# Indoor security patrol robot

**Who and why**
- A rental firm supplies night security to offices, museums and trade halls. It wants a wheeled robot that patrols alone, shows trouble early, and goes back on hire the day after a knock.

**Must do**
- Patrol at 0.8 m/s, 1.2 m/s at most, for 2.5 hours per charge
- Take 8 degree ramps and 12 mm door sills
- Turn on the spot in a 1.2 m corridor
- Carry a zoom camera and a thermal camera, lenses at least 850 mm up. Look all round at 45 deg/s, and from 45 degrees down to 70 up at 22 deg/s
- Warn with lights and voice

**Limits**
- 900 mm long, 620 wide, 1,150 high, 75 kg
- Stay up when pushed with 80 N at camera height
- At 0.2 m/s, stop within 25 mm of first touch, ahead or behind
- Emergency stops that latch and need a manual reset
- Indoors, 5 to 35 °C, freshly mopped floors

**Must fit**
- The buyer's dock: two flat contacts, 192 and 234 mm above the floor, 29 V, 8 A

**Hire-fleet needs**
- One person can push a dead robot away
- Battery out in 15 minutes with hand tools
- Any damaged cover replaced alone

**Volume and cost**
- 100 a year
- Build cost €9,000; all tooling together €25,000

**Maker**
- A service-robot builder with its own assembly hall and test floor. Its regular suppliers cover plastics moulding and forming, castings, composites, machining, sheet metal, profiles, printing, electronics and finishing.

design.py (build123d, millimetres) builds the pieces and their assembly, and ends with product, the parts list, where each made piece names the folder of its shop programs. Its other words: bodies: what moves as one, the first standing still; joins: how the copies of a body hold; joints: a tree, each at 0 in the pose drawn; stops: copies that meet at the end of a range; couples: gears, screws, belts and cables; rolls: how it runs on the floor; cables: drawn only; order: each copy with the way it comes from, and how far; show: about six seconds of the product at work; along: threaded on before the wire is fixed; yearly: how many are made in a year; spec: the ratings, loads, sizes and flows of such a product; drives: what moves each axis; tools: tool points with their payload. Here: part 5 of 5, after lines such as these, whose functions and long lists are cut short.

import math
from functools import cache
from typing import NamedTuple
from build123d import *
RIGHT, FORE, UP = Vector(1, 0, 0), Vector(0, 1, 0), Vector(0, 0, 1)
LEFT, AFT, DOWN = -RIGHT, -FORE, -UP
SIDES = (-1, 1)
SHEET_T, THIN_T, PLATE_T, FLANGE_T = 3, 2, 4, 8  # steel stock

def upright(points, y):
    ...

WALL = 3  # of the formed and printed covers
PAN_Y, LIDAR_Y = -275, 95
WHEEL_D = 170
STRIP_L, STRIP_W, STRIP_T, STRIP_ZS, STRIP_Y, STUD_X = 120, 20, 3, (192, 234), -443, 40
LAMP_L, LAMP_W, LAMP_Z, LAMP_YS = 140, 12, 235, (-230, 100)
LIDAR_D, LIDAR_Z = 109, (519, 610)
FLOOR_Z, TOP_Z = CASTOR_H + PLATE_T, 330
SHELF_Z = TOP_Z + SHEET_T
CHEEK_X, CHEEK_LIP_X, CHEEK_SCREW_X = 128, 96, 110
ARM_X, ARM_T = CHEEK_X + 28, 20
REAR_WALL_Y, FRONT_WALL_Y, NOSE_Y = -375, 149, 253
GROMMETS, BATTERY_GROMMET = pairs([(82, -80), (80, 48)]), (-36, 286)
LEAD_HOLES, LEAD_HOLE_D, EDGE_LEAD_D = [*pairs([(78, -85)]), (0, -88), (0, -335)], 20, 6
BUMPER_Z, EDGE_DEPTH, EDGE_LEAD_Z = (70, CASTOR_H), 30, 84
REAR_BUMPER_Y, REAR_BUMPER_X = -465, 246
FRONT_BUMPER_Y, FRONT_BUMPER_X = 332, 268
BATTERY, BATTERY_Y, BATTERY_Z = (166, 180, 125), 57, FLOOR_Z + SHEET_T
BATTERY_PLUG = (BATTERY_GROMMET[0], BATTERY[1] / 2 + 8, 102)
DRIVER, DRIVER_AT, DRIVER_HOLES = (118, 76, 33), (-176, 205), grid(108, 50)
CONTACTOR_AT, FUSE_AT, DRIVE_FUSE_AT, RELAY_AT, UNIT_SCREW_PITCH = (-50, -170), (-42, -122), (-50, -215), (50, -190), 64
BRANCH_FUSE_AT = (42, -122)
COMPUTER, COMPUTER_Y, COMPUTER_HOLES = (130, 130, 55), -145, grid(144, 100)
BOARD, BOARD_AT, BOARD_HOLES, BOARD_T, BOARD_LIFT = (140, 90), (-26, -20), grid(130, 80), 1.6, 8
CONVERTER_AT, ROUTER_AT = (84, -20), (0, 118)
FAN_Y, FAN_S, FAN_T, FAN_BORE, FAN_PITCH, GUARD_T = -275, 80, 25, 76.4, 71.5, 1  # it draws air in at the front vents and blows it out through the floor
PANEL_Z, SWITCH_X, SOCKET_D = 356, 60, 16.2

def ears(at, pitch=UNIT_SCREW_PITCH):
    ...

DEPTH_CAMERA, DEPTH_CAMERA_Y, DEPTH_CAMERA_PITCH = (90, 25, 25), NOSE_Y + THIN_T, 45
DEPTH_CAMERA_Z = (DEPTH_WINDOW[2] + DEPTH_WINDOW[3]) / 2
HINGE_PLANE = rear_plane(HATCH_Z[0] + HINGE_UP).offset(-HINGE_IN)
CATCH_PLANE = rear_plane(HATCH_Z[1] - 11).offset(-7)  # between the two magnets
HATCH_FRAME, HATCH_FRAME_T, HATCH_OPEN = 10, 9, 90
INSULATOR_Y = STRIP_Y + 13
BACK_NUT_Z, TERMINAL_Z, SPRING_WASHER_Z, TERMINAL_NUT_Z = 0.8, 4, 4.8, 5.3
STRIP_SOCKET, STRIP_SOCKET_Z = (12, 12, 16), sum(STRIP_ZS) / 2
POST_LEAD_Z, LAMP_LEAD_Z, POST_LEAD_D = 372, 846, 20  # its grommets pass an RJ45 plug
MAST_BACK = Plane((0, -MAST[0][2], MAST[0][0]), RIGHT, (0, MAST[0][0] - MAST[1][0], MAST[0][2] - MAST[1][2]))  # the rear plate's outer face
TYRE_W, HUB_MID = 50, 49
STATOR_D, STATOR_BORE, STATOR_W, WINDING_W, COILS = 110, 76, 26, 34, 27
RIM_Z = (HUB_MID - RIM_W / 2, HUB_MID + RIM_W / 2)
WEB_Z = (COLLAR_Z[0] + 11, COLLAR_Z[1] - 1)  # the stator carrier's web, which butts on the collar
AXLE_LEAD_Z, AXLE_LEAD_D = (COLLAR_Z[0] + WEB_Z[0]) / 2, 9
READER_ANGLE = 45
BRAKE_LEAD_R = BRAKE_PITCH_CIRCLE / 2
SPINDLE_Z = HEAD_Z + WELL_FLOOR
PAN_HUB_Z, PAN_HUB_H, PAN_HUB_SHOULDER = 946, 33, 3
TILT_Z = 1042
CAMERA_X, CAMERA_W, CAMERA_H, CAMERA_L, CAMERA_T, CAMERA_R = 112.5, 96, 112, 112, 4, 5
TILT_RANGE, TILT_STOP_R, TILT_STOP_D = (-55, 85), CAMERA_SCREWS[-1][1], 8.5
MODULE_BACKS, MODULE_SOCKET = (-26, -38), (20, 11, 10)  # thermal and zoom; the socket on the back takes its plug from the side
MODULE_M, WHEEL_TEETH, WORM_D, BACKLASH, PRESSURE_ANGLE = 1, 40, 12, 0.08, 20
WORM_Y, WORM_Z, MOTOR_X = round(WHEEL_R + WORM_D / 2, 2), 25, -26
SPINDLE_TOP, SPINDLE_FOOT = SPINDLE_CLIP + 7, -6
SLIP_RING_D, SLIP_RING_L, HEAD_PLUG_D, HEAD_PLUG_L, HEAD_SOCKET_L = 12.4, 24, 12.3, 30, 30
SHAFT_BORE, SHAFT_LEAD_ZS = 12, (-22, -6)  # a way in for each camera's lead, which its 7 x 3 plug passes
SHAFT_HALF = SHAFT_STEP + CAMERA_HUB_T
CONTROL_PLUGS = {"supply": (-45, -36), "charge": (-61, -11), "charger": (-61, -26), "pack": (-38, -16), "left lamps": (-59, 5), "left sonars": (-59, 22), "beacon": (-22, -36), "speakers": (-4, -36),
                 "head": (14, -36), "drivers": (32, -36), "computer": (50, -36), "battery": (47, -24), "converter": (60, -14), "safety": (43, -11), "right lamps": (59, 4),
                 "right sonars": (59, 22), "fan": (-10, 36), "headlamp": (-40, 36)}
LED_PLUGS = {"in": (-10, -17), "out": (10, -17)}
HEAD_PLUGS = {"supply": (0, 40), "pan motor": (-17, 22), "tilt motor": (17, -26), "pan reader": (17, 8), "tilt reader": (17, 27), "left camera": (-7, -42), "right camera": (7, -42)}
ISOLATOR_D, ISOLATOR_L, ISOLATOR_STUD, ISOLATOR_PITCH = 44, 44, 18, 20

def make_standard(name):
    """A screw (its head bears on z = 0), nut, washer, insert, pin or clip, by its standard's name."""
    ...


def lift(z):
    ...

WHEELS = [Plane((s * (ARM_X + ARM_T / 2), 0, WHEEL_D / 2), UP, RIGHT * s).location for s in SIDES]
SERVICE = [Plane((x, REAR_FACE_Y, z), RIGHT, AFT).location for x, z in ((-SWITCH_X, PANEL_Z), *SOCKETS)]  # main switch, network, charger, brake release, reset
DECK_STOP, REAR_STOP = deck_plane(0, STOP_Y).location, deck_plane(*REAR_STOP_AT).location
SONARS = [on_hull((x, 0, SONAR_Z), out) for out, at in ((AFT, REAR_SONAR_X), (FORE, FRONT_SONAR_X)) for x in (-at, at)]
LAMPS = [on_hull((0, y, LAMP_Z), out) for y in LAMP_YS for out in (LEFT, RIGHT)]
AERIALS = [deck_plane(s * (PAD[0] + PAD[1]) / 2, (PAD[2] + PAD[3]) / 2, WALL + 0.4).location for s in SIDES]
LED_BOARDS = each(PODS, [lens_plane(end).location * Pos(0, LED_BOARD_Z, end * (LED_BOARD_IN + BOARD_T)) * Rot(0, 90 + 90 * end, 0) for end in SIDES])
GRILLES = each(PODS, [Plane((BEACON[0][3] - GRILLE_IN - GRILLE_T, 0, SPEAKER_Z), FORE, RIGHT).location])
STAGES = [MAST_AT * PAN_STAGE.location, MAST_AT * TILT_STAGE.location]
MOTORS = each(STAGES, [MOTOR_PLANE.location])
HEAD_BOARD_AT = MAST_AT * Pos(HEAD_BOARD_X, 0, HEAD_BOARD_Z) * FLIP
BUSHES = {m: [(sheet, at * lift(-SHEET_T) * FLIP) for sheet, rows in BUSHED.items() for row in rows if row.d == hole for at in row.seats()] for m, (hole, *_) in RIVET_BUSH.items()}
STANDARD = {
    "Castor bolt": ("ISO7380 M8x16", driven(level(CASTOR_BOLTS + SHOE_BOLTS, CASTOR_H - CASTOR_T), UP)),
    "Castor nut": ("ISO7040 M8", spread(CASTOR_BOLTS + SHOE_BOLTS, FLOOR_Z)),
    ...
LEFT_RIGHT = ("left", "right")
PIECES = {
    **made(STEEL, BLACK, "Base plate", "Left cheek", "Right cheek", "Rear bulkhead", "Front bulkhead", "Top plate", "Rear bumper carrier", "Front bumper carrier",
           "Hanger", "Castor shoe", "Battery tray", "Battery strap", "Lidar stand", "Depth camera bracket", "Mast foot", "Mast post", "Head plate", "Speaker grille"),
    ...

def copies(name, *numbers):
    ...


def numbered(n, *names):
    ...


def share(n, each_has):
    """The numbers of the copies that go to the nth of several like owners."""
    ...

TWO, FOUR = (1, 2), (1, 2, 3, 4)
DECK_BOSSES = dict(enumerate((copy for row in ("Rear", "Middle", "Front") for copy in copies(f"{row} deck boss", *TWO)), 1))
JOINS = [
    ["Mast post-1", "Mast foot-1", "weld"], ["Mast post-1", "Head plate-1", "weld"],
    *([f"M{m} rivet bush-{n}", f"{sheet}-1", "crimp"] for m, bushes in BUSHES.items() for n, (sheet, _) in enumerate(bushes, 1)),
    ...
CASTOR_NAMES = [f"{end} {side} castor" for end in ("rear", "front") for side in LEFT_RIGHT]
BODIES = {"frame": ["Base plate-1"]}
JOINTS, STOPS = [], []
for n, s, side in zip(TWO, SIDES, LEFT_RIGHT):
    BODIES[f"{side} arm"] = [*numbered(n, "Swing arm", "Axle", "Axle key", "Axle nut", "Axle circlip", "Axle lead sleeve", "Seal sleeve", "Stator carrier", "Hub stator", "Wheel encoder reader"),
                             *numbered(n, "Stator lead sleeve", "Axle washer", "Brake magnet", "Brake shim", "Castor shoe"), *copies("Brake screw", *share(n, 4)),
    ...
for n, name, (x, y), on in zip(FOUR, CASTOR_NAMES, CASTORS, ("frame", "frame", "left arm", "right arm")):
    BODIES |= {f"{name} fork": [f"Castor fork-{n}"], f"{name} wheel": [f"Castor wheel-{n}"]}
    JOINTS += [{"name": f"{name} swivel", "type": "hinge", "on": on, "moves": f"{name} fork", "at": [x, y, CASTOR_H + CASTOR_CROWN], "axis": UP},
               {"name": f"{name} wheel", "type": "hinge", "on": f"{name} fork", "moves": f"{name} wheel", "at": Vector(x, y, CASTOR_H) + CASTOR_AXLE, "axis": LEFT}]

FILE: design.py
BODIES |= {
    "centre case": [*numbered(1, "Pan hub", "Bearing spacer", "Case floor", "Centre case", "Case lid", "Head board", "Slip ring rotor"), *copies("Head bearing outer ring", *FOUR),
                    *(copy for n in TWO for copy in numbered(n, "Worm bracket", "Stepper", "Worm bearing outer ring", "Head encoder reader", "Bearing carrier", "Tilt seal")),
                    *(copy for use in ("Pan hub screw", "Floor screw", "Stage dowel", "Stage screw", "Reader screw", "Motor screw", "Keeper washer", "Keeper screw", "Carrier screw", "Lid standoff",
                                       "Case lid screw", "Tilt stop screw") for copy in copies(use)), *copies("Board screw", *share(2, 4))],
    "cameras": [*numbered(1, "Tilt shaft", "Thermal window", "Camera window", "Thermal camera", "Zoom camera", "Left sun shade", "Right sun shade"),
                *numbered(2, "Worm wheel", "Clutch hub", "Tolerance ring", "Clutch circlip", "Head encoder ring", "Wheel set screw"), *copies("Head bearing inner ring", 3, 4), *copies("Camera gasket", *FOUR),
                *(copy for n in TWO for copy in numbered(n, "Shaft lead sleeve", "Camera hub", "Camera housing", "Camera lid", "Camera bezel")),
                *(copy for n in share(1, 8) for copy in numbered(n, "Module standoff", "Shade spacer")),
                *(copy for use in ("Camera hub screw", "Camera set screw", "Module screw", "Camera lid screw", "Bezel screw", "Shade screw", "Tilt lug screw") for copy in copies(use))],
    **{f"{axis} worm": numbered(n, "Worm", "Stepper shaft", "Worm set screw", "Worm bearing inner ring", "Worm clip") for n, axis in zip(TWO, ("pan", "tilt"))},
    "hatch": ["Hatch-1", "Catch magnet-2"],
}
JOINTS += [
    {"name": "pan", "type": "hinge", "on": "frame", "moves": "centre case", "at": [0, PAN_Y, PAN_HUB_Z + PAN_HUB_H / 2], "axis": UP, "range": [-180, 180]},
    {"name": "tilt", "type": "hinge", "on": "centre case", "moves": "cameras", "at": [0, PAN_Y, TILT_Z], "axis": RIGHT, "range": list(TILT_RANGE)},
    *({"name": f"{axis} worm", "type": "hinge", "on": "centre case", "moves": f"{axis} worm", "at": (motor * lift(-MOTOR_X)).position, "axis": Plane(motor).z_dir}
      for axis, motor in zip(("pan", "tilt"), MOTORS)),
    {"name": "hatch", "type": "hinge", "on": "frame", "moves": "hatch", "at": HINGE_PLANE.origin, "axis": RIGHT, "range": [0, HATCH_OPEN], "holds_by": copies("Catch magnet")},
]
STOPS += [{"joint": "hatch", "at": HATCH_OPEN, "between": ["Hatch-1", "Hatch frame-1"]},
          *({"joint": "tilt", "at": end, "between": ["Tilt lug screw-1", f"Tilt stop screw-{n}"]} for n, end in zip(TWO, TILT_RANGE))]


def put(names, way=None, travel=60):
    return {"put": [names] if isinstance(names, str) else names, **({"from": way, "travel": travel} if way else {})}


def steered(name, *path):
    return {"put": [name], "path": path}


def aside(name, first, *steps):
    return {"group": name, "steps": [put(first), *steps]}


def fitted(use, *numbers, travel=None, beside=None):
    """Standard parts go in along their own axes, one step for each direction; in a narrow room they come from beside first."""
    steps = {}
    for copy in copies(use, *numbers):
        way = Plane(STANDARD[use][1][int(copy.rpartition("-")[2]) - 1]).z_dir
        steps.setdefault(tuple(round(v, 4) for v in way), []).append(copy)
    travel = travel or make_standard(STANDARD[use][0]).bounding_box().size.Z + 2
    return [{"put": names, "path": [Vector(way) * travel, beside]} if beside else put(names, way, travel) for way, names in steps.items()]


def bushed(sheet):
    """The steps that set a sheet's rivet bushes, one for each side that they come from."""
    steps = {}
    for m, bushes in BUSHES.items():
        for n, (owner, at) in enumerate(bushes, 1):
            if owner == sheet:
                steps.setdefault(tuple(round(v) for v in Plane(at).z_dir), []).append(f"M{m} rivet bush-{n}")
    return [put(names, way, 2 * SHEET_T) for way, names in steps.items()]


def bearing(use, n):
    return numbered(n, f"{use} bearing inner ring", f"{use} bearing outer ring")


def wheel_steps(n, side, out):
    """An arm goes onto the shaft with its castor, and then the hub motor onto the arm."""
    inner, outer = share(n, 2)
    return [
        aside(f"{side} inner cover", f"Brake cover-{n}", put(bearing("Hub", inner), out, 20), put(f"Hub seal-{n}", -out, 15), put(f"Brake armature-{n}", -out, 15), *fitted("Armature screw", *share(n, 3))),
        aside(f"{side} outer cover", f"Hub cover-{n}", put(bearing("Hub", outer), -out, 20), put(f"Wheel encoder ring-{n}", -out, 15)),
        aside(f"{side} drum", f"Wheel rim-{n}", put(f"Hub magnet ring-{n}", -out, 45), put(f"Tyre-{n}", out), put(f"@{side} outer cover", out, 30), *fitted("Hub screw", *share(outer, 6))),
        aside(f"{side} stator", f"Stator carrier-{n}", put(f"Stator lead sleeve-{n}", out, 30), put(f"Hub stator-{n}", -out, 35), put(f"Wheel encoder reader-{n}", out, 25)),
        aside(f"{side} swing arm", f"Swing arm-{n}", put(f"Pivot bush-{inner}", LEFT, 15), put(f"Pivot bush-{outer}", RIGHT, 15), put(f"Castor shoe-{n}", DOWN, 15), *fitted("Shoe screw", *share(n, 3)),
              *castor_steps(n + 2)),
        put(f"@{side} swing arm", out, 40), *fitted("Pivot shim", n), *fitted("Pivot washer", n), *fitted("Pivot screw", n),
        aside(f"{side} drive", f"Axle-{n}", put(f"Axle lead sleeve-{n}", UP, 12), put(f"@{side} stator", out), put(f"@{side} inner cover", -out, 80), put(f"Seal sleeve-{n}", -out, 70),
              put(f"@{side} drum", out, 70), *fitted("Hub screw", *share(inner, 6)), *fitted("Axle circlip", n, travel=15), put(f"Hub cap-{n}", out, 10), put(f"Brake magnet-{n}", -out),
              put(f"Brake shim-{n}", -out, 40), put(f"Axle key-{n}", UP, 80)),
        put(f"@{side} drive", out, 45), *fitted("Brake screw", *share(n, 4)), *fitted("Axle washer", n, travel=18), *fitted("Axle nut", n, travel=15),
    ]


def castor_steps(n):
    bolts = share(n, 4)
    return [put(numbered(n, "Castor plate", "Castor fork", "Castor wheel"), DOWN), *fitted("Castor bolt", *bolts[:2], beside=LEFT * 40), *fitted("Castor bolt", *bolts[2:], beside=RIGHT * 40),
            *fitted("Castor nut", *bolts, travel=12)]


def hanger_steps(n, way):
    return [aside(f"hanger {n}", f"Hanger-{n}", put(f"Buffer-{n}", DOWN, 25), *fitted("Suspension nut", n, travel=20)), put(f"@hanger {n}", way, 20), *fitted("Hanger screw", *share(n, 2))]


def block_steps(n, out):
    return [aside(f"block {n}", f"Pivot block-{n}", *fitted("Block dowel", n)), put(f"@block {n}", out, 80)]


def side_steps(n, side, out):
    return [aside(f"{side} rear rib", f"{side} rear rib-1", *fitted("Shell insert", n, n + 2)), aside(f"{side} front rib", f"{side} front rib-1", *fitted("Shell insert", n + 4, n + 6)),
            aside(f"{side} side", f"{side} side panel-1", put(numbered(n, "Blue side lamp", "Red side lamp"), -out), put(f"@{side} rear rib", -out, 90), put(f"@{side} front rib", -out, 90)),
            put(f"@{side} side", out, 150)]


def deck_bosses(*numbers):
    return [put([DECK_BOSSES[n] for n in numbers], DOWN, 150), put(copies("Ball socket", *numbers), DOWN, 20)]


def pod_steps(n, out):
    ends = list(zip(share(n, 2), copies(("Red lens", "Dark blue lens")[n - 1], *TWO), (Plane(at).z_dir for at in LED_BOARDS[2 * n - 2:])))
    return [aside(f"pod {n}", f"Beacon pod-{n}", *fitted("Cover insert", *share(n + 1, 2)), put(f"Speaker-{n}", -out, 100), put(f"Speaker grille-{n}", out, 10),
                  *(step for k, lower, way in ends for step in (put([f"Blue lens-{k}", lower], way, 10), steered(f"Beacon board-{k}", -way * 5, -out * 80), *fitted("Beacon board screw", *share(k, 2))))),
            put(f"@pod {n}", out, 80)]


def worm_steps(n, axis):
    along, radial = Plane(MOTORS[n - 1]).z_dir, Plane(MOTORS[n - 1]).x_dir
    return [aside(f"{axis} motor", numbered(n, "Stepper", "Stepper shaft"), put(f"Worm-{n}", along, 25), *fitted("Worm set screw", n, travel=25)),
            aside(f"{axis} worm unit", f"Worm bracket-{n}", put(bearing("Worm", n), along, 10), put(f"Keeper washer-{n}", along, 5), *fitted("Keeper screw", n),
                  put(f"@{axis} motor", -along), *fitted("Motor screw", *share(n, 4)), put(f"Worm clip-{n}", radial, 30)),
            put(f"@{axis} worm unit", radial, 70), put(f"Stage dowel-{n}", -Plane(STAGES[n - 1]).z_dir, 12), *fitted("Stage screw", *share(n, 2))]


def worm_wheel(n, axis):
    way = -Plane(STAGES[n - 1]).z_dir
    return aside(f"{axis} wheel", f"Clutch hub-{n}", *(put(f"{name}-{n}", way, 25) for name in ("Tolerance ring", "Worm wheel", "Clutch circlip", "Head encoder ring")))


def carrier_steps(n, out):
    return [aside(f"carrier {n}", f"Bearing carrier-{n}", put(bearing("Head", n + 2), -out, 12), put(f"Tilt seal-{n}", out, 10)), put(f"@carrier {n}", out, 50), *fitted("Carrier screw", *share(n, 4))]


def camera_steps(n, side, out, camera, glass):
    return [aside(f"{side} housing", f"Camera housing-{n}", put(f"Camera hub-{n}", AFT, 90), *fitted("Camera hub screw", *share(n, 4)), *fitted("Tilt lug screw", n)), put(f"@{side} housing", out, 25),
            *fitted("Camera set screw", n, travel=50),
            aside(f"{side} camera", camera, put(copies("Module standoff", *share(n, 4)), DOWN, 10)), put(f"@{side} camera", FORE, 110), *fitted("Module screw", *share(n, 4)),
            put(f"Camera gasket-{n}", AFT, 20), put(f"Camera lid-{n}", AFT, 20), *fitted("Camera lid screw", *share(n, 4)), put(f"Camera gasket-{n + 2}", FORE, 20),
            aside(f"{side} bezel", f"Camera bezel-{n}", put(glass, FORE, 10)), put(f"@{side} bezel", FORE, 20), *fitted("Bezel screw", *share(n, 4)),
            put(copies("Shade spacer", *share(2 * n - 1, 2)), UP, 10), put(copies("Shade spacer", *share(2 * n, 2)), out, 10), put(f"{side} sun shade-1", UP), *fitted("Shade screw", *share(n, 4))]


ORDER = [
    put("Base plate-1"), put(copies("Floor grommet", *FOUR), UP, 15), *castor_steps(1), *castor_steps(2),
    aside("left cheek", "Left cheek-1", *bushed("Left cheek"), put("Wheel driver-1", RIGHT), *fitted("Driver screw", *share(1, 4)), *hanger_steps(1, LEFT)), put("@left cheek", UP),
    aside("right cheek", "Right cheek-1", *bushed("Right cheek"), put("Wheel driver-2", LEFT), *fitted("Driver screw", *share(2, 4)), *hanger_steps(2, RIGHT)), put("@right cheek", UP, 240),
    aside("front bulkhead", "Front bulkhead-1", *bushed("Front bulkhead"), put(["Grommet-5", *copies("Rib grommet", *FOUR)], FORE, 15), *hanger_steps(3, FORE), *hanger_steps(4, FORE)),
    put("@front bulkhead", UP, 240), *fitted("Base screw", *range(1, 9), 13, 14),
    aside("running gear", "Pivot shaft-1", *block_steps(1, LEFT), *block_steps(2, RIGHT), *wheel_steps(1, "left", LEFT), *wheel_steps(2, "right", RIGHT)),
    put("@running gear", DOWN, 180), *fitted("Block screw"), *fitted("Block set screw"),
    put(numbered(1, "Contactor", "Fuse holder", "Drive fuse block", "Branch fuse block", "Safety relay", "Fan"), UP, 240), *fitted("Low unit screw"), put("Fan guard-1", UP, 220), *fitted("Fan screw"),
    put(copies("Tray guide", *TWO), UP, 240), *fitted("Guide screw"),
    aside("depth camera", "Depth camera bracket-1", put("Depth camera-1", FORE, 20), *fitted("Depth camera screw")),
    aside("top plate", "Top plate-1", *bushed("Top plate"), put(copies("Grommet", *FOUR), UP, 15), put(numbered(1, "Computer", "Converter", "Router", "Headlamp"), UP), *fitted("High unit screw"),
          put(copies("Board standoff", *FOUR), UP, 10), put("Control board-1", UP), *fitted("Board screw", *FOUR), put("@depth camera", FORE, 20), *fitted("Bracket screw"),
          put(copies("Deck post", *DECK_BOSSES), UP, 12), put(copies("Ball stud", *DECK_BOSSES), UP, 12)),
    put("@top plate", UP, 80), *fitted("Top screw", *share(1, 10)),
    aside("mast", "Mast foot-1", put("Mast post-1", UP, 20), put("Head plate-1", UP, 20), put(copies("Post grommet", *TWO), LEFT, 10), put(copies("Post grommet", 3, 4), RIGHT, 10)),
    put("@mast", UP, 120), *fitted("Mast bolt"),
    aside("rear bulkhead", "Rear bulkhead-1", *bushed("Rear bulkhead"), put(numbered(1, "Main switch", "Service socket", "Charging socket", "Brake release switch", "Reset button"), AFT, 30),
          put("Main switch block-1", FORE, 20), *fitted("Socket nut", travel=26)),
    put("@rear bulkhead", AFT, 100), *fitted("Base screw", *range(9, 13)), *fitted("Top screw", *range(11, 15)),
    aside("lidar", "Lidar stand-1", *fitted("Deck nut"), put(numbered(1, "Lidar", "Lock spacer"), UP, 20), *fitted("Lidar screw")), put("@lidar", UP, 120), *fitted("Stand screw"),
    aside("rear deck", "Rear deck-1", put(numbered(1, "Left aerial cover", "Right aerial cover"), UP, 20), put(copies("Aerial", *TWO), DOWN, 150),
          put(numbered(1, "Left corner boss", "Right corner boss"), FORE, 40), put("Stop button-1", Plane(REAR_STOP).z_dir, 20),
          put("Stop contact block-1", -Plane(REAR_STOP).z_dir, 20), *deck_bosses(*TWO)),
    steered("@rear deck", UP * 110, AFT * 300), *fitted("Corner screw", travel=40),
    *side_steps(1, "Left", LEFT), *side_steps(2, "Right", RIGHT), *fitted("Shell washer", *FOUR), *fitted("Rib screw"), put(copies("Rib collar", *FOUR), FORE, 15), *fitted("Collar screw"),
    aside("hatch", "Hatch frame-1", put("Catch magnet-1", CATCH_PLANE.z_dir, 15), aside("hatch lid", "Hatch-1", put("Catch magnet-2", -CATCH_PLANE.z_dir, 15)),
          put("@hatch lid", HINGE_PLANE.z_dir, 25), *fitted("Hinge pin")),
    *(aside(f"strip {n}", f"Charging strip-{n}", put(copies("Strip stud", *share(n, 2)), FORE, 10)) for n in TWO),
    aside("rear sill", "Rear sill block-1", *fitted("Shell insert", 9, 10)), aside("front sill", "Front sill block-1", *fitted("Shell insert", 11, 12)),
    aside("rear", "Rear panel-1", put("@hatch", -HINGE_PLANE.z_dir), put("@rear sill", FORE), put(numbered(1, "Strip insulator", "Left rear boss", "Right rear boss"), FORE),
          *(put(numbered(n, "Sonar bezel", "Sonar face"), Plane(SONARS[n - 1]).z_dir, 30) for n in TWO), put("@strip 1", AFT, 25), put("@strip 2", AFT, 25),
          *fitted("Strip washer", travel=12), *fitted("Strip nut", *FOUR, travel=12), put(["Strip socket-1", *copies("Ring terminal", *TWO)], FORE, 15), *fitted("Terminal washer", travel=12),
          *fitted("Strip nut", 5, 6, travel=12)),
    put("@rear", AFT, 100), *fitted("Rear panel screw", travel=50),
    aside("strap", "Battery strap-1", put("Battery pad-1", DOWN, 140)), aside("battery", "Battery tray-1", put("Battery-1", UP), put("@strap", UP, 140), *fitted("Strap washer"), *fitted("Strap screw")),
    put("@battery", FORE, 360), *fitted("Tray screw"),
    aside("front", "Front panel-1", put("@front sill", AFT), put(copies("Front boss", *TWO), AFT), *(put(numbered(n, "Sonar bezel", "Sonar face"), Plane(SONARS[n - 1]).z_dir, 30) for n in (3, 4))),
    put("@front", FORE, 100), *fitted("Front panel screw", travel=45), *fitted("Shell washer", 5, 6, 7, 8), *fitted("Sill screw"),
    *(step for end, way in (("Rear", AFT), ("Front", FORE)) for step in (aside(f"{end} bumper", f"{end} bumper carrier-1", put(f"{end} safety edge-1", way, 20)), put(f"@{end} bumper", DOWN, 40))),
    *fitted("Bumper screw"),
    aside("mast cover", "Mast cover-1", *fitted("Mast insert"), *fitted("Cover insert", *TWO)), steered("@mast cover", UP * 70, FORE * 120, RIGHT * 300), *fitted("Mast cover screw", travel=130),
    put("Mast plate-1", MAST_BACK.z_dir, 30), *fitted("Mast plate screw"),
    *pod_steps(1, LEFT), *pod_steps(2, RIGHT),
    aside("front beacon panel", "Beacon panel-1", *fitted("Cover insert", 8, 10)), put("@front beacon panel", FORE, 100),
    aside("rear beacon panel", "Beacon panel-2", *fitted("Cover insert", 7, 9)), put("@rear beacon panel", AFT, 100), *fitted("Beacon screw"),
    aside("pan hub", "Pan hub-1", put(bearing("Head", 1), UP, 40), put("Bearing spacer-1", UP, 30), put(bearing("Head", 2), UP, 15)),
    aside("pedestal", "Pedestal-1", put("Pan seal-1", UP, 15), *fitted("Earth screw")),
    aside("case", "Centre case-1", *carrier_steps(2, RIGHT), put("Head encoder reader-2", DOWN), *fitted("Reader screw", 3, 4), worm_wheel(2, "tilt"), put("@tilt wheel", UP, 90),
          put("Tilt shaft-1", LEFT, 150), *carrier_steps(1, LEFT), put(copies("Shaft lead sleeve", *TWO), UP), *fitted("Wheel set screw", 2, travel=50), *worm_steps(2, "tilt"), *fitted("Tilt stop screw")),
    aside("case lid", "Case lid-1", put(copies("Lid standoff"), UP, 15), put("Head board-1", DOWN, 20), *fitted("Board screw", *share(2, 4))),
    aside("pan-tilt", "Pan spindle-1", put("@pan hub", UP, 80), put("Case floor-1", UP), *fitted("Pan hub screw"), put("Wheel spacer-1", UP), worm_wheel(1, "pan"), put("@pan wheel", UP, 40),
          *fitted("Wheel set screw", 1, travel=20), *fitted("Spindle circlip", travel=10), put("Head encoder reader-1", AFT, 40), *fitted("Reader screw", *TWO), *worm_steps(1, "pan"),
          put("Head plug-1", UP, 100), put(numbered(1, "Slip ring", "Slip ring rotor"), UP, 30), *fitted("Spindle set screw"), put("@case", UP), *fitted("Floor screw"), put("@pedestal", DOWN), *fitted("Spindle screw", travel=25),
          *camera_steps(1, "Left", LEFT, "Thermal camera-1", "Thermal window-1"), *camera_steps(2, "Right", RIGHT, "Zoom camera-1", "Camera window-1"),
          put("@case lid", UP, 30), *fitted("Case lid screw"), put("Head socket-1", DOWN, 25)),
    put("@pan-tilt", UP, 40),
    *(step for numbers, way in (((1, 3), AFT), ((2, 4), FORE))
      for step in (*(step for use in ("Head washer", "Head lock washer") for step in fitted(use, *numbers, travel=3, beside=way * 60)), *fitted("Head bolt", *numbers, travel=30.5, beside=way * 60))),
    # The front deck goes on last: until then the control board, the router and the post's lead holes lie open, and every lead is plugged in.
    aside("front deck", "Front deck-1", steered("Headlamp band-1", AFT * 20, DOWN * 100), put("Stop button-2", Plane(DECK_STOP).z_dir, 20), put("Stop contact block-2", -Plane(DECK_STOP).z_dir, 20),
          *deck_bosses(3, 4, 5, 6)),
    steered("@front deck", UP * 150, FORE * 560), *fitted("Deck screw"), put(copies("Cap fastener", 1, 2, 3), UP, 10), put("Lidar cap-1", UP, 20),
]


def cable(d, finish, *corners, body="frame"):
    """Straight runs with bends of three diameters' radius. A corner on another body is (body, point)."""
    bodies, points = zip(*((c[0], Vector(c[1])) if isinstance(c, tuple) and isinstance(c[0], str) else (body, Vector(c)) for c in corners))
    runs = [b - a for a, b in zip(points, points[1:])]
    ways, rooms = [run.normalized() for run in runs], [run.length * (0.95 if k in (0, len(runs) - 1) else 0.49) for k, run in enumerate(runs)]
    through = [[bodies[0], points[0], ways[0]]]
    for k, (a, b) in enumerate(zip(ways, ways[1:])):
        back = min(max(3.3 * d * (b - a).length / (b + a).length, d), *rooms[k:k + 2])
        through += [[bodies[k + 1], points[k + 1] - a * back, a], [bodies[k + 1], points[k + 1] + b * back, b]]
    return {"d": d, "finish": finish, "through": [*through, [bodies[-1], points[-1], ways[-1]]]}


def plug(name, rise):
    """A socket of the control board, and a point above it."""
    at = Vector(*BOARD_AT, SHELF_Z + BOARD_LIFT + BOARD_T) + CONTROL_PLUGS[name]
    return [at, at + UP * rise]


def head_plug(name, drop):
    at = (HEAD_BOARD_AT * Pos(*HEAD_PLUGS[name], BOARD_T)).position
    return [at, at + DOWN * drop]


def behind(place, *depths, at=(0, 0)):
    return [(place * Pos(*at, -depth)).position for depth in depths]


def on_mast(*points):
    return [(x, PAN_Y + y, z) for x, y, z in points]


def through_grommet(n, x, *heights, y=0):
    return [(GROMMETS[n - 1][0] + x, GROMMETS[n - 1][1] + y, z) for z in heights]


def up_the_post(s, y, z, top):
    return on_mast((s * 58, y + 45, 410), (s * 58, y, POST_LEAD_Z + z), (s * (12 + z), y, POST_LEAD_Z + z), (s * (12 + z), y, top))


POWER, SIGNAL, NETWORK = "red plastic", "black rubber", "grey plastic"
AXLE_Z, ROUTER_PORT = WHEEL_D / 2, (ROUTER_AT[1] - 38, SHELF_Z + 13)
COMPUTER_PORT_X, PORT_Z, PLUG_ROOM = COMPUTER[1] / 2 + 3, SHELF_Z + 20, 45  # a plug, and the bend behind it
BATTERY_PORT = Vector(0, BATTERY_Y, BATTERY_Z) + BATTERY_PLUG
STOP_WAY = (SWITCH_X, REAR_WALL_Y + 30)  # up through the top plate's slot to the rear deck
ISOLATOR_STUDS = [Vector(x, y, PANEL_Z) for x, y in ears((-SWITCH_X, REAR_WALL_Y + ISOLATOR_L + ISOLATOR_STUD), ISOLATOR_PITCH)]
MINUS_X = DRIVE_FUSE_AT[0] - 9  # the minus bar of the drive fuse block
MAST_WAY_Y = PAN_Y - 5  # where leads drop through the mast's foot
RELAY_TOP, CONTACTOR_TOP, FUSE_TOP, DRIVER_FACE_X = FLOOR_Z + 58, FLOOR_Z + 66, FLOOR_Z + 26, CHEEK_X - SHEET_T - DRIVER[2]
TERMINAL_Y = INSULATOR_Y + TERMINAL_Z + 2.5
FUSE_IN_X, FUSE_OUT_X = BATTERY_PORT.X + 3.7, FUSE_AT[0] - 10
BRANCH_WAYS = ("minus", "release", "charge", "board")  # from left to right, 12 apart, with a stud at each end
SERVICE_WAY_Z = 300  # under the top plate
SERVICE_DROP = 37  # behind the service panel, clear of both edges of the top plate's slot
HEAD_LEAD_Z = SPINDLE_Z + SPINDLE_FOOT - HEAD_SOCKET_L


def router_port(x, z):
    return [(x, ROUTER_PORT[0] - PLUG_ROOM, z), (x, ROUTER_PORT[0] - PLUG_ROOM, ROUTER_PORT[1]), (x, *ROUTER_PORT)]

def computer_port(s, y, z):
    x = s * (COMPUTER_PORT_X + PLUG_ROOM + 15)
    return [(x, COMPUTER_Y + y, z), (x, COMPUTER_Y + y, PORT_Z), (s * COMPUTER_PORT_X, COMPUTER_Y + y, PORT_Z)]


def relay_port(x, y, z):
    return [(RELAY_AT[0] + x, RELAY_AT[1] + y, height) for height in (z, RELAY_TOP)]


def branch_stud(way, end, z):
    """From z down to the rear (-1) or front (1) stud of one way of the branch fuse block."""
    return [(BRANCH_FUSE_AT[0] + 12 * (BRANCH_WAYS.index(way) - 1.5), BRANCH_FUSE_AT[1] + 10 * end, height) for height in (z, FUSE_TOP)]


def from_panel(place, length, at, z):
    """From the back of a switch or socket on the service panel, down through the top plate's slot to z."""
    back, bend = behind(place, length, SERVICE_DROP + at[1], at=at)
    return [back, bend, Vector(bend.X, bend.Y, z)]


def to_head(x, y):
    """Up the post, past the lamps' leads, to the head's socket."""
    return up_the_post(1, y, x, 500) + on_mast((12 + x, y - 14, 600), (12 + x, y - 14, LAMP_LEAD_Z + 5), (x, y, HEAD_LEAD_Z - 18), (x, y, HEAD_LEAD_Z))


def from_battery(pin, x, z, y):
    """From a pin of the battery's plug, up and back through the bulkhead's grommet, as far as y."""
    port, at = BATTERY_PORT + RIGHT * pin, (BATTERY_GROMMET[0] + x, BATTERY_GROMMET[1] + z)
    turn = port + FORE * (PLUG_ROOM + 10 + z)
    return [port, turn, *upright([at], turn.Y), *upright([at], y)]


def polar(r, angle, z):
    return r * math.cos(math.radians(angle)), r * math.sin(math.radians(angle)), z


def hub_leads(wheel, arm):
    """Where the motor cable's jacket ends in the axle, three 2.5 mm2 phase cores, the Hall lead and the encoder lead go on side by side through the lead sleeve."""
    def lead(d, finish, y, up, *onward):
        x, z = -up - 1.1, AXLE_LEAD_Z + up
        return cable(d, finish, *((wheel * Pos(p)).position for p in ((x, y, RIM_Z[0]), (x, y, z), *onward)), body=arm)

    def to_coil(d, finish, y, up, coil):
        angle, end = coil * 360 / COILS, HUB_MID - WINDING_W / 2 + 1.5
        return lead(d, finish, y, up, (20, y, AXLE_LEAD_Z + up), polar(28.5, angle, AXLE_LEAD_Z + up), polar(34, angle, end), polar(STATOR_BORE / 2 + 3.5, angle, end))
    return [*(to_coil(2.6, POWER, 1.35 * coil, 1.05 - 2.35 * abs(coil), coil) for coil in (-1, 0, 1)), to_coil(2, SIGNAL, -2.4, 1.1, -2),
            lead(2, SIGNAL, 2.4, 1.1, (19, 2.4, AXLE_LEAD_Z + 1.1), *(polar(30.5, READER_ANGLE, z) for z in (AXLE_LEAD_Z + 1.1, WEB_Z[1])))]


def side_cables(n, s, side):
    arm, face, (x, y), pod = f"{side} arm", ARM_X + ARM_T / 2, LEAD_HOLES[n - 1], LED_BOARDS[2 * n - 2:2 * n]
    driver, hole, back = DRIVER_AT[0] + DRIVER[0] / 2 - 11, SHAFT_LEAD_ZS[n - 1], MODULE_BACKS[n - 1] - 7
    return [cable(8.5, POWER, (s * 106, driver, 205), (s * 106, y, 205), (x - s * 2, y, 145), (x - s * 2, y, 58), (arm, (x - s * 2, 0, AXLE_Z)), (arm, (s * (face + RIM_Z[0]), 0, AXLE_Z))),
            *hub_leads(WHEELS[n - 1], arm),
            cable(3.5, SIGNAL, (s * 114, driver, 185), (s * 114, y, 185), (x + s * 5, y, 125), (x + s * 5, y, 70), (arm, (x + s * 5, -BRAKE_LEAD_R, AXLE_Z)), (arm, (s * face, -BRAKE_LEAD_R, AXLE_Z))),
            cable(7, POWER, (DRIVE_FUSE_AT[0] + s * 18, DRIVE_FUSE_AT[1], FUSE_TOP), (DRIVE_FUSE_AT[0] + s * 18, DRIVE_FUSE_AT[1], 210 + s * 26), (s * DRIVER_FACE_X, DRIVE_FUSE_AT[1], 210 + s * 26)),
            cable(5, SIGNAL, *relay_port(s * 15, 28, 195 - s * 10)[::-1], (s * DRIVER_FACE_X, RELAY_AT[1] + 38, 195 - s * 10)),
            cable(3, POWER, *from_panel(SERVICE[3], 26, (s * 3, 3), SERVICE_WAY_Z), (s * 108, -300, SERVICE_WAY_Z), (s * 108, -215, SERVICE_WAY_Z), (s * 108, -215, 243)),
            cable(3, SIGNAL, *behind(SONARS[n - 1], 18, 65), (s * 84, -320, 270), *through_grommet(n + 2, 0, 270, 365, y=-4), *plug(f"{side} sonars", 22)[::-1]),
            cable(3, SIGNAL, *behind(SONARS[n + 1], 18, 50), (s * 140, 200, 250), (s * 140, 95, 280), (s * 100, 55, 280), *through_grommet(n + 2, s * 3, 280, 372, y=3), *plug(f"{side} sonars", 29)[::-1]),
            *(cable(3, SIGNAL, *plug(f"{side} lamps", 30), (s * 205, -18, 372), (s * 215, at / 2, 290), *behind(LAMPS[k], 40, WALL + 4.4)) for k, at in zip((n - 1, n + 1), LAMP_YS)),
            cable(2.5, SIGNAL, *behind(AERIALS[n - 1], 5, 45), (s * 100, -280, 425), *router_port(s * 38, 425)),
            cable(3.5, SIGNAL, *plug("beacon", 67), *up_the_post(-1, s * 3, 3, LAMP_LEAD_Z - 3), *on_mast((s * 48, s * 3, LAMP_LEAD_Z - 3)), *behind(pod[0], 14, 0, at=LED_PLUGS["in"])),
            cable(2.5, SIGNAL, *behind(pod[0], 0, 20, at=LED_PLUGS["out"]), *behind(pod[1], 20, 0, at=LED_PLUGS["in"])),
            cable(2.5, SIGNAL, *plug("speakers", 67), *up_the_post(-1, s * 3, -3, LAMP_LEAD_Z + 3), *on_mast((s * 60, s * 3, LAMP_LEAD_Z + 3)), *behind(GRILLES[n - 1], 20, 7.5)),
            cable(4, NETWORK, *router_port(s * 8 + 8, 410 + s * 3)[::-1], *to_head(s * 2.2, 1.5)),
            cable(3.5, SIGNAL, *head_plug(f"{side} camera", 52), *(("cameras", p) for p in on_mast(
                (hole, 0, TILT_Z + 49), (hole, 0, TILT_Z), (s * (SHAFT_HALF + 3.5), 0, TILT_Z), (s * (SHAFT_HALF + 3.5), back, TILT_Z), (s * (CAMERA_X - MODULE_SOCKET[0] / 2), back, TILT_Z))), body="centre case")]


# Leads to a shell have 200 mm to spare, and are plugged in as it is offered up. The head's three have 150 mm to spare in the post;
# they are let down it from the top, and their plugs pass its grommet one by one, while their socket stays at the head plate.
CABLES = [
    cable(7, POWER, *from_battery(12, 3.7, -2, FUSE_AT[1]), (FUSE_IN_X, FUSE_AT[1], FUSE_TOP)),
    cable(7, SIGNAL, *from_battery(-12, -3.7, -2, FUSE_AT[1]), *((MINUS_X, DRIVE_FUSE_AT[1] + 8, z) for z in (245, FUSE_TOP))),
    cable(6, SIGNAL, *((MINUS_X, DRIVE_FUSE_AT[1] - 8, z) for z in (FUSE_TOP, 152)), (-8, DRIVE_FUSE_AT[1] - 8, 152), (-8, -145, 152), *branch_stud("minus", -1, 152)),
    cable(3, NETWORK, *from_battery(0, 0, 5, 110), *through_grommet(4, -4, BATTERY_GROMMET[1], 392, y=2), *plug("battery", 49)[::-1]),
    cable(7, POWER, *((FUSE_OUT_X, FUSE_AT[1], z) for z in (FUSE_TOP, 222)), (-78, -170, 222), *((ISOLATOR_STUDS[0].X, MAST_WAY_Y, z) for z in (222, PANEL_Z)), ISOLATOR_STUDS[0]),
    cable(7, POWER, ISOLATOR_STUDS[1], *((ISOLATOR_STUDS[1].X, MAST_WAY_Y, z) for z in (PANEL_Z, 222)), *((CONTACTOR_AT[0] + 10, CONTACTOR_AT[1], z) for z in (222, CONTACTOR_TOP))),
    cable(6, POWER, *((CONTACTOR_AT[0] - 10, CONTACTOR_AT[1], z) for z in (CONTACTOR_TOP, 200)), (*DRIVE_FUSE_AT, 200), (*DRIVE_FUSE_AT, FUSE_TOP)),
    cable(6, POWER, (CONTACTOR_AT[0] + 14, CONTACTOR_AT[1], 166), (0, -146, 166), (40, -146, 166), *branch_stud("board", -1, 166)),
    cable(7, POWER, *branch_stud("board", 1, 255)[::-1], *through_grommet(1, 4, 290, 385, y=-2), *plug("supply", 42)[::-1]),
    cable(6, POWER, *((FUSE_OUT_X, FUSE_AT[1] + 8, z) for z in (FUSE_TOP, 166)), *branch_stud("charge", 1, 166)),
    cable(6, POWER, *branch_stud("charge", -1, 232)[::-1], (0, -70, 270), *through_grommet(1, 0, 280, 400, y=4.8), *plug("pack", 58)[::-1]),
    cable(6, POWER, *((FUSE_IN_X, FUSE_AT[1] + 8, z) for z in (FUSE_TOP, 152)), *branch_stud("release", 1, 152)),
    cable(3.5, POWER, *branch_stud("release", -1, 218)[::-1], (10, -250, 218), *from_panel(SERVICE[3], 26, (-3, -3), 280)[::-1]),
    cable(2.5, SIGNAL, *from_panel(SERVICE[3], 26, (3, -3), 285), (42, -250, 215), *relay_port(-8, -24, 215)),
    cable(2.5, SIGNAL, *from_panel(SERVICE[2], 16, (0, -3), 285), *relay_port(8, -24, 205)),
    cable(5, POWER, *plug("safety", 55), *through_grommet(2, -3, 398, 260), (60, -140, 222), *relay_port(0, -5, 222)),
    cable(4, SIGNAL, *relay_port(-15, 18, 180)[::-1], (5, -172, 180), (5, -172, 140), (CONTACTOR_AT[0] + 20, -172, 140)),
    cable(4, SIGNAL, *relay_port(15, -24, 200)[::-1], (*STOP_WAY, 260), (*STOP_WAY, 444), *behind(REAR_STOP, 60, WALL + 42, at=(0, -7))),
    cable(4, SIGNAL, *behind(REAR_STOP, WALL + 42, 60, at=(0, 7)), *behind(DECK_STOP, 80, WALL + 42)),
    cable(3, SIGNAL, *from_panel(SERVICE[4], 26, (0, 0), 275), *relay_port(0, -24, 200)),
    cable(4, SIGNAL, (0, REAR_BUMPER_Y + EDGE_DEPTH, EDGE_LEAD_Z), (*LEAD_HOLES[3], EDGE_LEAD_Z), (*LEAD_HOLES[3], 185), *relay_port(-15, -24, 185)),
    cable(4, SIGNAL, (0, FRONT_BUMPER_Y - EDGE_DEPTH, EDGE_LEAD_Z), (*LEAD_HOLES[2], EDGE_LEAD_Z), (*LEAD_HOLES[2], 190), *relay_port(0, 20, 190)),
    *(cable(4, POWER, (STUD_X - 17, TERMINAL_Y, z), (0, TERMINAL_Y, z), (0, TERMINAL_Y, STRIP_SOCKET_Z + s * STRIP_SOCKET[2] / 2)) for s, z in zip(SIDES, STRIP_ZS)),
    cable(6, POWER, (0, INSULATOR_Y + STRIP_SOCKET[1], STRIP_SOCKET_Z), (0, -355, STRIP_SOCKET_Z), (-75, -300, 285), *through_grommet(1, -4.2, 285, 385, y=-2), *plug("charge", 42)[::-1]),
    cable(5, POWER, *behind(SERVICE[2], 16, 48, at=(0, 2)), (10, -318, 400), (-45, -316, 402), (-100, -300, 410), (-100, -100, 378), *plug("charger", 35)[::-1]),
    cable(4, NETWORK, *plug("drivers", 66), *through_grommet(2, 3, 409, 275), (108, -150, 275), (108, -150, 243)),
    cable(4, NETWORK, (108, -200, 243), (108, -200, 278), (-108, -200, 278), (-108, -200, 243)),
    cable(5, POWER, *plug("converter", 42), (CONVERTER_AT[0], -34, 385), (CONVERTER_AT[0], -34, 360)),
    cable(4, POWER, (CONVERTER_AT[0] + 33, -35, PORT_Z), (140, -35, PORT_Z), (140, COMPUTER_Y + 40, PORT_Z), (COMPUTER_PORT_X, COMPUTER_Y + 40, PORT_Z)),
    cable(4, POWER, (62, 6, 350), (62, ROUTER_PORT[0] - PLUG_ROOM, 350), (28, ROUTER_PORT[0] - PLUG_ROOM, ROUTER_PORT[1]), (28, *ROUTER_PORT)),
    cable(3.5, POWER, (100, 6, 350), (100, 25, 350), (100, 25, 400), (5, LIDAR_Y, 450), (5, LIDAR_Y, LIDAR_Z[0])),
    cable(3, SIGNAL, *plug("headlamp", 25), (-130, 32, 368), (-140, 239, 337), (-120, 239, 337)),
    cable(3, SIGNAL, *plug("fan", 38), *through_grommet(3, 4, 381, 262, y=2), (-84, -100, 262), (-84, FAN_Y, 250), (-70, FAN_Y, FLOOR_Z + 12), (-FAN_S / 2, FAN_Y, FLOOR_Z + 12)),
    cable(4, NETWORK, *((x, DEPTH_CAMERA_Y + 12, DEPTH_CAMERA_Z) for x in (45, 75)), (75, 210, DEPTH_CAMERA_Z), (75, 210, 402), (125, 165, 402), *computer_port(1, 15, 402)),
    cable(4, NETWORK, *plug("computer", 57), *computer_port(1, -15, 400)),
    cable(5, NETWORK, *router_port(-28, 398)[::-1], *computer_port(-1, 0, 398)),
    cable(5, NETWORK, (-3, LIDAR_Y, LIDAR_Z[0]), (-3, LIDAR_Y, 440), *router_port(-14, 400)),
    cable(5, NETWORK, *behind(SERVICE[1], 12, 45), (-10, -330, 420), (50, -320, 420), (60, -270, 420), *router_port(-7, 420)),
    cable(4.5, POWER, *plug("head", 67), *to_head(0, -2.6)),
    cable(8, SIGNAL, *on_mast(*((0, 0, SPINDLE_Z + z) for z in (SPINDLE_FOOT + HEAD_PLUG_L, SPINDLE_TOP - SLIP_RING_L)))),
    *(cable(d, SIGNAL, *on_mast(*start), *head_plug(name, 25)[::-1], body="centre case") for name, d, start in (
        ("supply", 3, [(0, 0, SPINDLE_Z + SPINDLE_TOP + 3), (0, 0, 1029), (-15, -30, 1029)]), ("pan motor", 3, [(-41, 1, 1008), (-41, -22, 1008)]),
        ("tilt motor", 3, [(28, 41, 1043), (28, 41, 1031), (-4, 30, 1031)]), ("pan reader", 2, [(4, -24, 1002), (4, -24, 1051)]), ("tilt reader", 2, [(43, -9, 1016), (43, -32, 1016), (10, -32, 1046)]))),
    *(lead for n, s, side in zip(TWO, SIDES, LEFT_RIGHT) for lead in side_cables(n, s, side)),
]

product = {
    "name": "Indoor security patrol robot",
    "yearly": 100,
    "pieces": PIECES,
    "bodies": BODIES,
    "joins": JOINS,
    "joints": JOINTS,
    "stops": STOPS,
    "couples": [{"follows": f"{axis} worm", "drive": axis, "ratio": -WHEEL_TEETH, "between": numbered(n, "Worm", "Worm wheel")} for n, axis in zip(TWO, ("pan", "tilt"))],
    "rolls": {"along": FORE, "wheels": [*([f"{side} wheel", f"Tyre-{n}"] for n, side in zip(TWO, LEFT_RIGHT)), *([f"{name} wheel", f"Castor wheel-{n}"] for n, name in zip(FOUR, CASTOR_NAMES))]},
    # Pan and tilt: 0.14 N m at stall through 40 to 1, at an efficiency of 0.43. Each wheel's brake holds 8 N m; a 10 degree ramp asks 4.7.
    # Lidar, depth camera and sonars slow the robot near anything, and the safety relay holds it to that; it then stops within the safety edges' travel.
    # The controller tilts from -50 to 80 degrees, inside the stops.
    "drives": [*({"joint": f"{side} wheel", "by": numbered(n, "Hub stator", "Hub magnet ring"), "rated": 8, "peak": 20, "speed": 810, "brake": True} for n, side in zip(TWO, LEFT_RIGHT)),
               *({"joint": axis, "by": numbered(n, "Stepper", "Stepper shaft"), "rated": 1.4, "peak": 2.4, "speed": speed} for n, axis, speed in zip(TWO, ("pan", "tilt"), (45, 22)))],
    "tools": [{"on": "Zoom camera-1", "at": [CAMERA_X, PAN_Y + CAMERA_L / 2, TILT_Z], "payload_kg": 0}],
    # Rails: 24 V battery (25.6 V, 50 A fuse, 100 A isolator, 6 mm2) to the contactor and the branch fuse block, and from there (15 A fuse, 2.5 mm2, XT60) to the control board,
    # which feeds the safety relay and the head through 2 A fuses;
    # 24 V drive rail (contactor, then a 20 A fuse and 2.5 mm2 to each wheel driver); 24 V stepper rail (the safety relay's second contact, 1 A, over the control board and the slip ring);
    # 12 V (converter, 10 A) by three leads to computer, router and lidar; 12 V (control board, 3 A) to lamps and fan; 5 V (control board, 1 A) to sonars and logic;
    # in the head, 12 V and 5 V from its own board (24 V, 2 A through the slip ring).
    # Hub motors (20 A peak, 3 x 2.5 mm2), Hall sensors and wheel encoders: the two wheel drivers, on CAN, by the cables through the axles. Brakes: the drivers' brake outputs, by leads through the arms.
    # Brake release (24 V, 1.2 A): from the battery's side of the main fuse, through its own 3 A fuse and the switch behind the hatch, to both drivers' release inputs.
    # It works after a stop, with the isolator off and with any other fuse blown, and its second contact trips the safety relay, so that a released robot never drives.
    # The computer parks the robot and shuts down at 10% of charge, which leaves the release more than an hour and a half.
    # Steppers (1 A) and head encoders: the head board, on RS485; the worms lock themselves. Cameras: 12 V, and each its own Ethernet line through tilt shaft and slip ring to its own router port.
    # Both stop buttons in series: the safety relay, which cuts drive and stepper rails, so that the brakes close, and stays so until the reset button is pressed.
    # Safety edges: the same relay. A hit anywhere on either takes both enables from both drivers, so that both wheels brake. Once they stand, it allows only a retreat from that edge, without turning.
    # It reads both wheel encoders, and trips if any point of the edges moves faster than 0.2 m/s (22 degrees a second on the spot), unless the control board pulses its CLEAR line:
    # the board does so only while sonars and computer (lidar, depth camera) report a free way of 1 m, and all round for a turn. From 1.2 m/s the brakes need 0.3 m.
    # The relay reports stop, front hit and rear hit at 24 V, to dividers on the control board. Sonars, lamps, beacon, loudspeakers and fan: the control board. Depth camera: the computer's USB.
    # Charging strips (29 V 8 A) and charging socket (29 V 5 A): each through an ideal diode on the control board to a charge rail of its own (15 A fuse, 1.5 mm2, XT30), which ends on the battery's side of the isolator.
    # So off is off on the dock too, a switched-off or flat robot charges, and the inlets are dead without a charger. The cord's plug closes a pilot loop, on which the safety relay holds the drive rail open.
    # The battery reports charge, current and temperature on CAN.
    "cables": CABLES,
    "order": ORDER,
    "show": [{"move": {"roll": 500}, "seconds": 1.5}, {"light": True, "seconds": 0.3}, {"move": {"pan": 100, "tilt": 45}, "seconds": 1.3}, {"move": {"pan": -100, "tilt": -30}, "seconds": 1.8},
             {"move": {"pan": 0, "tilt": 0, "roll": 900}, "seconds": 1.4}],
    "spec": {"grams": 61000, "volts": 24},
}
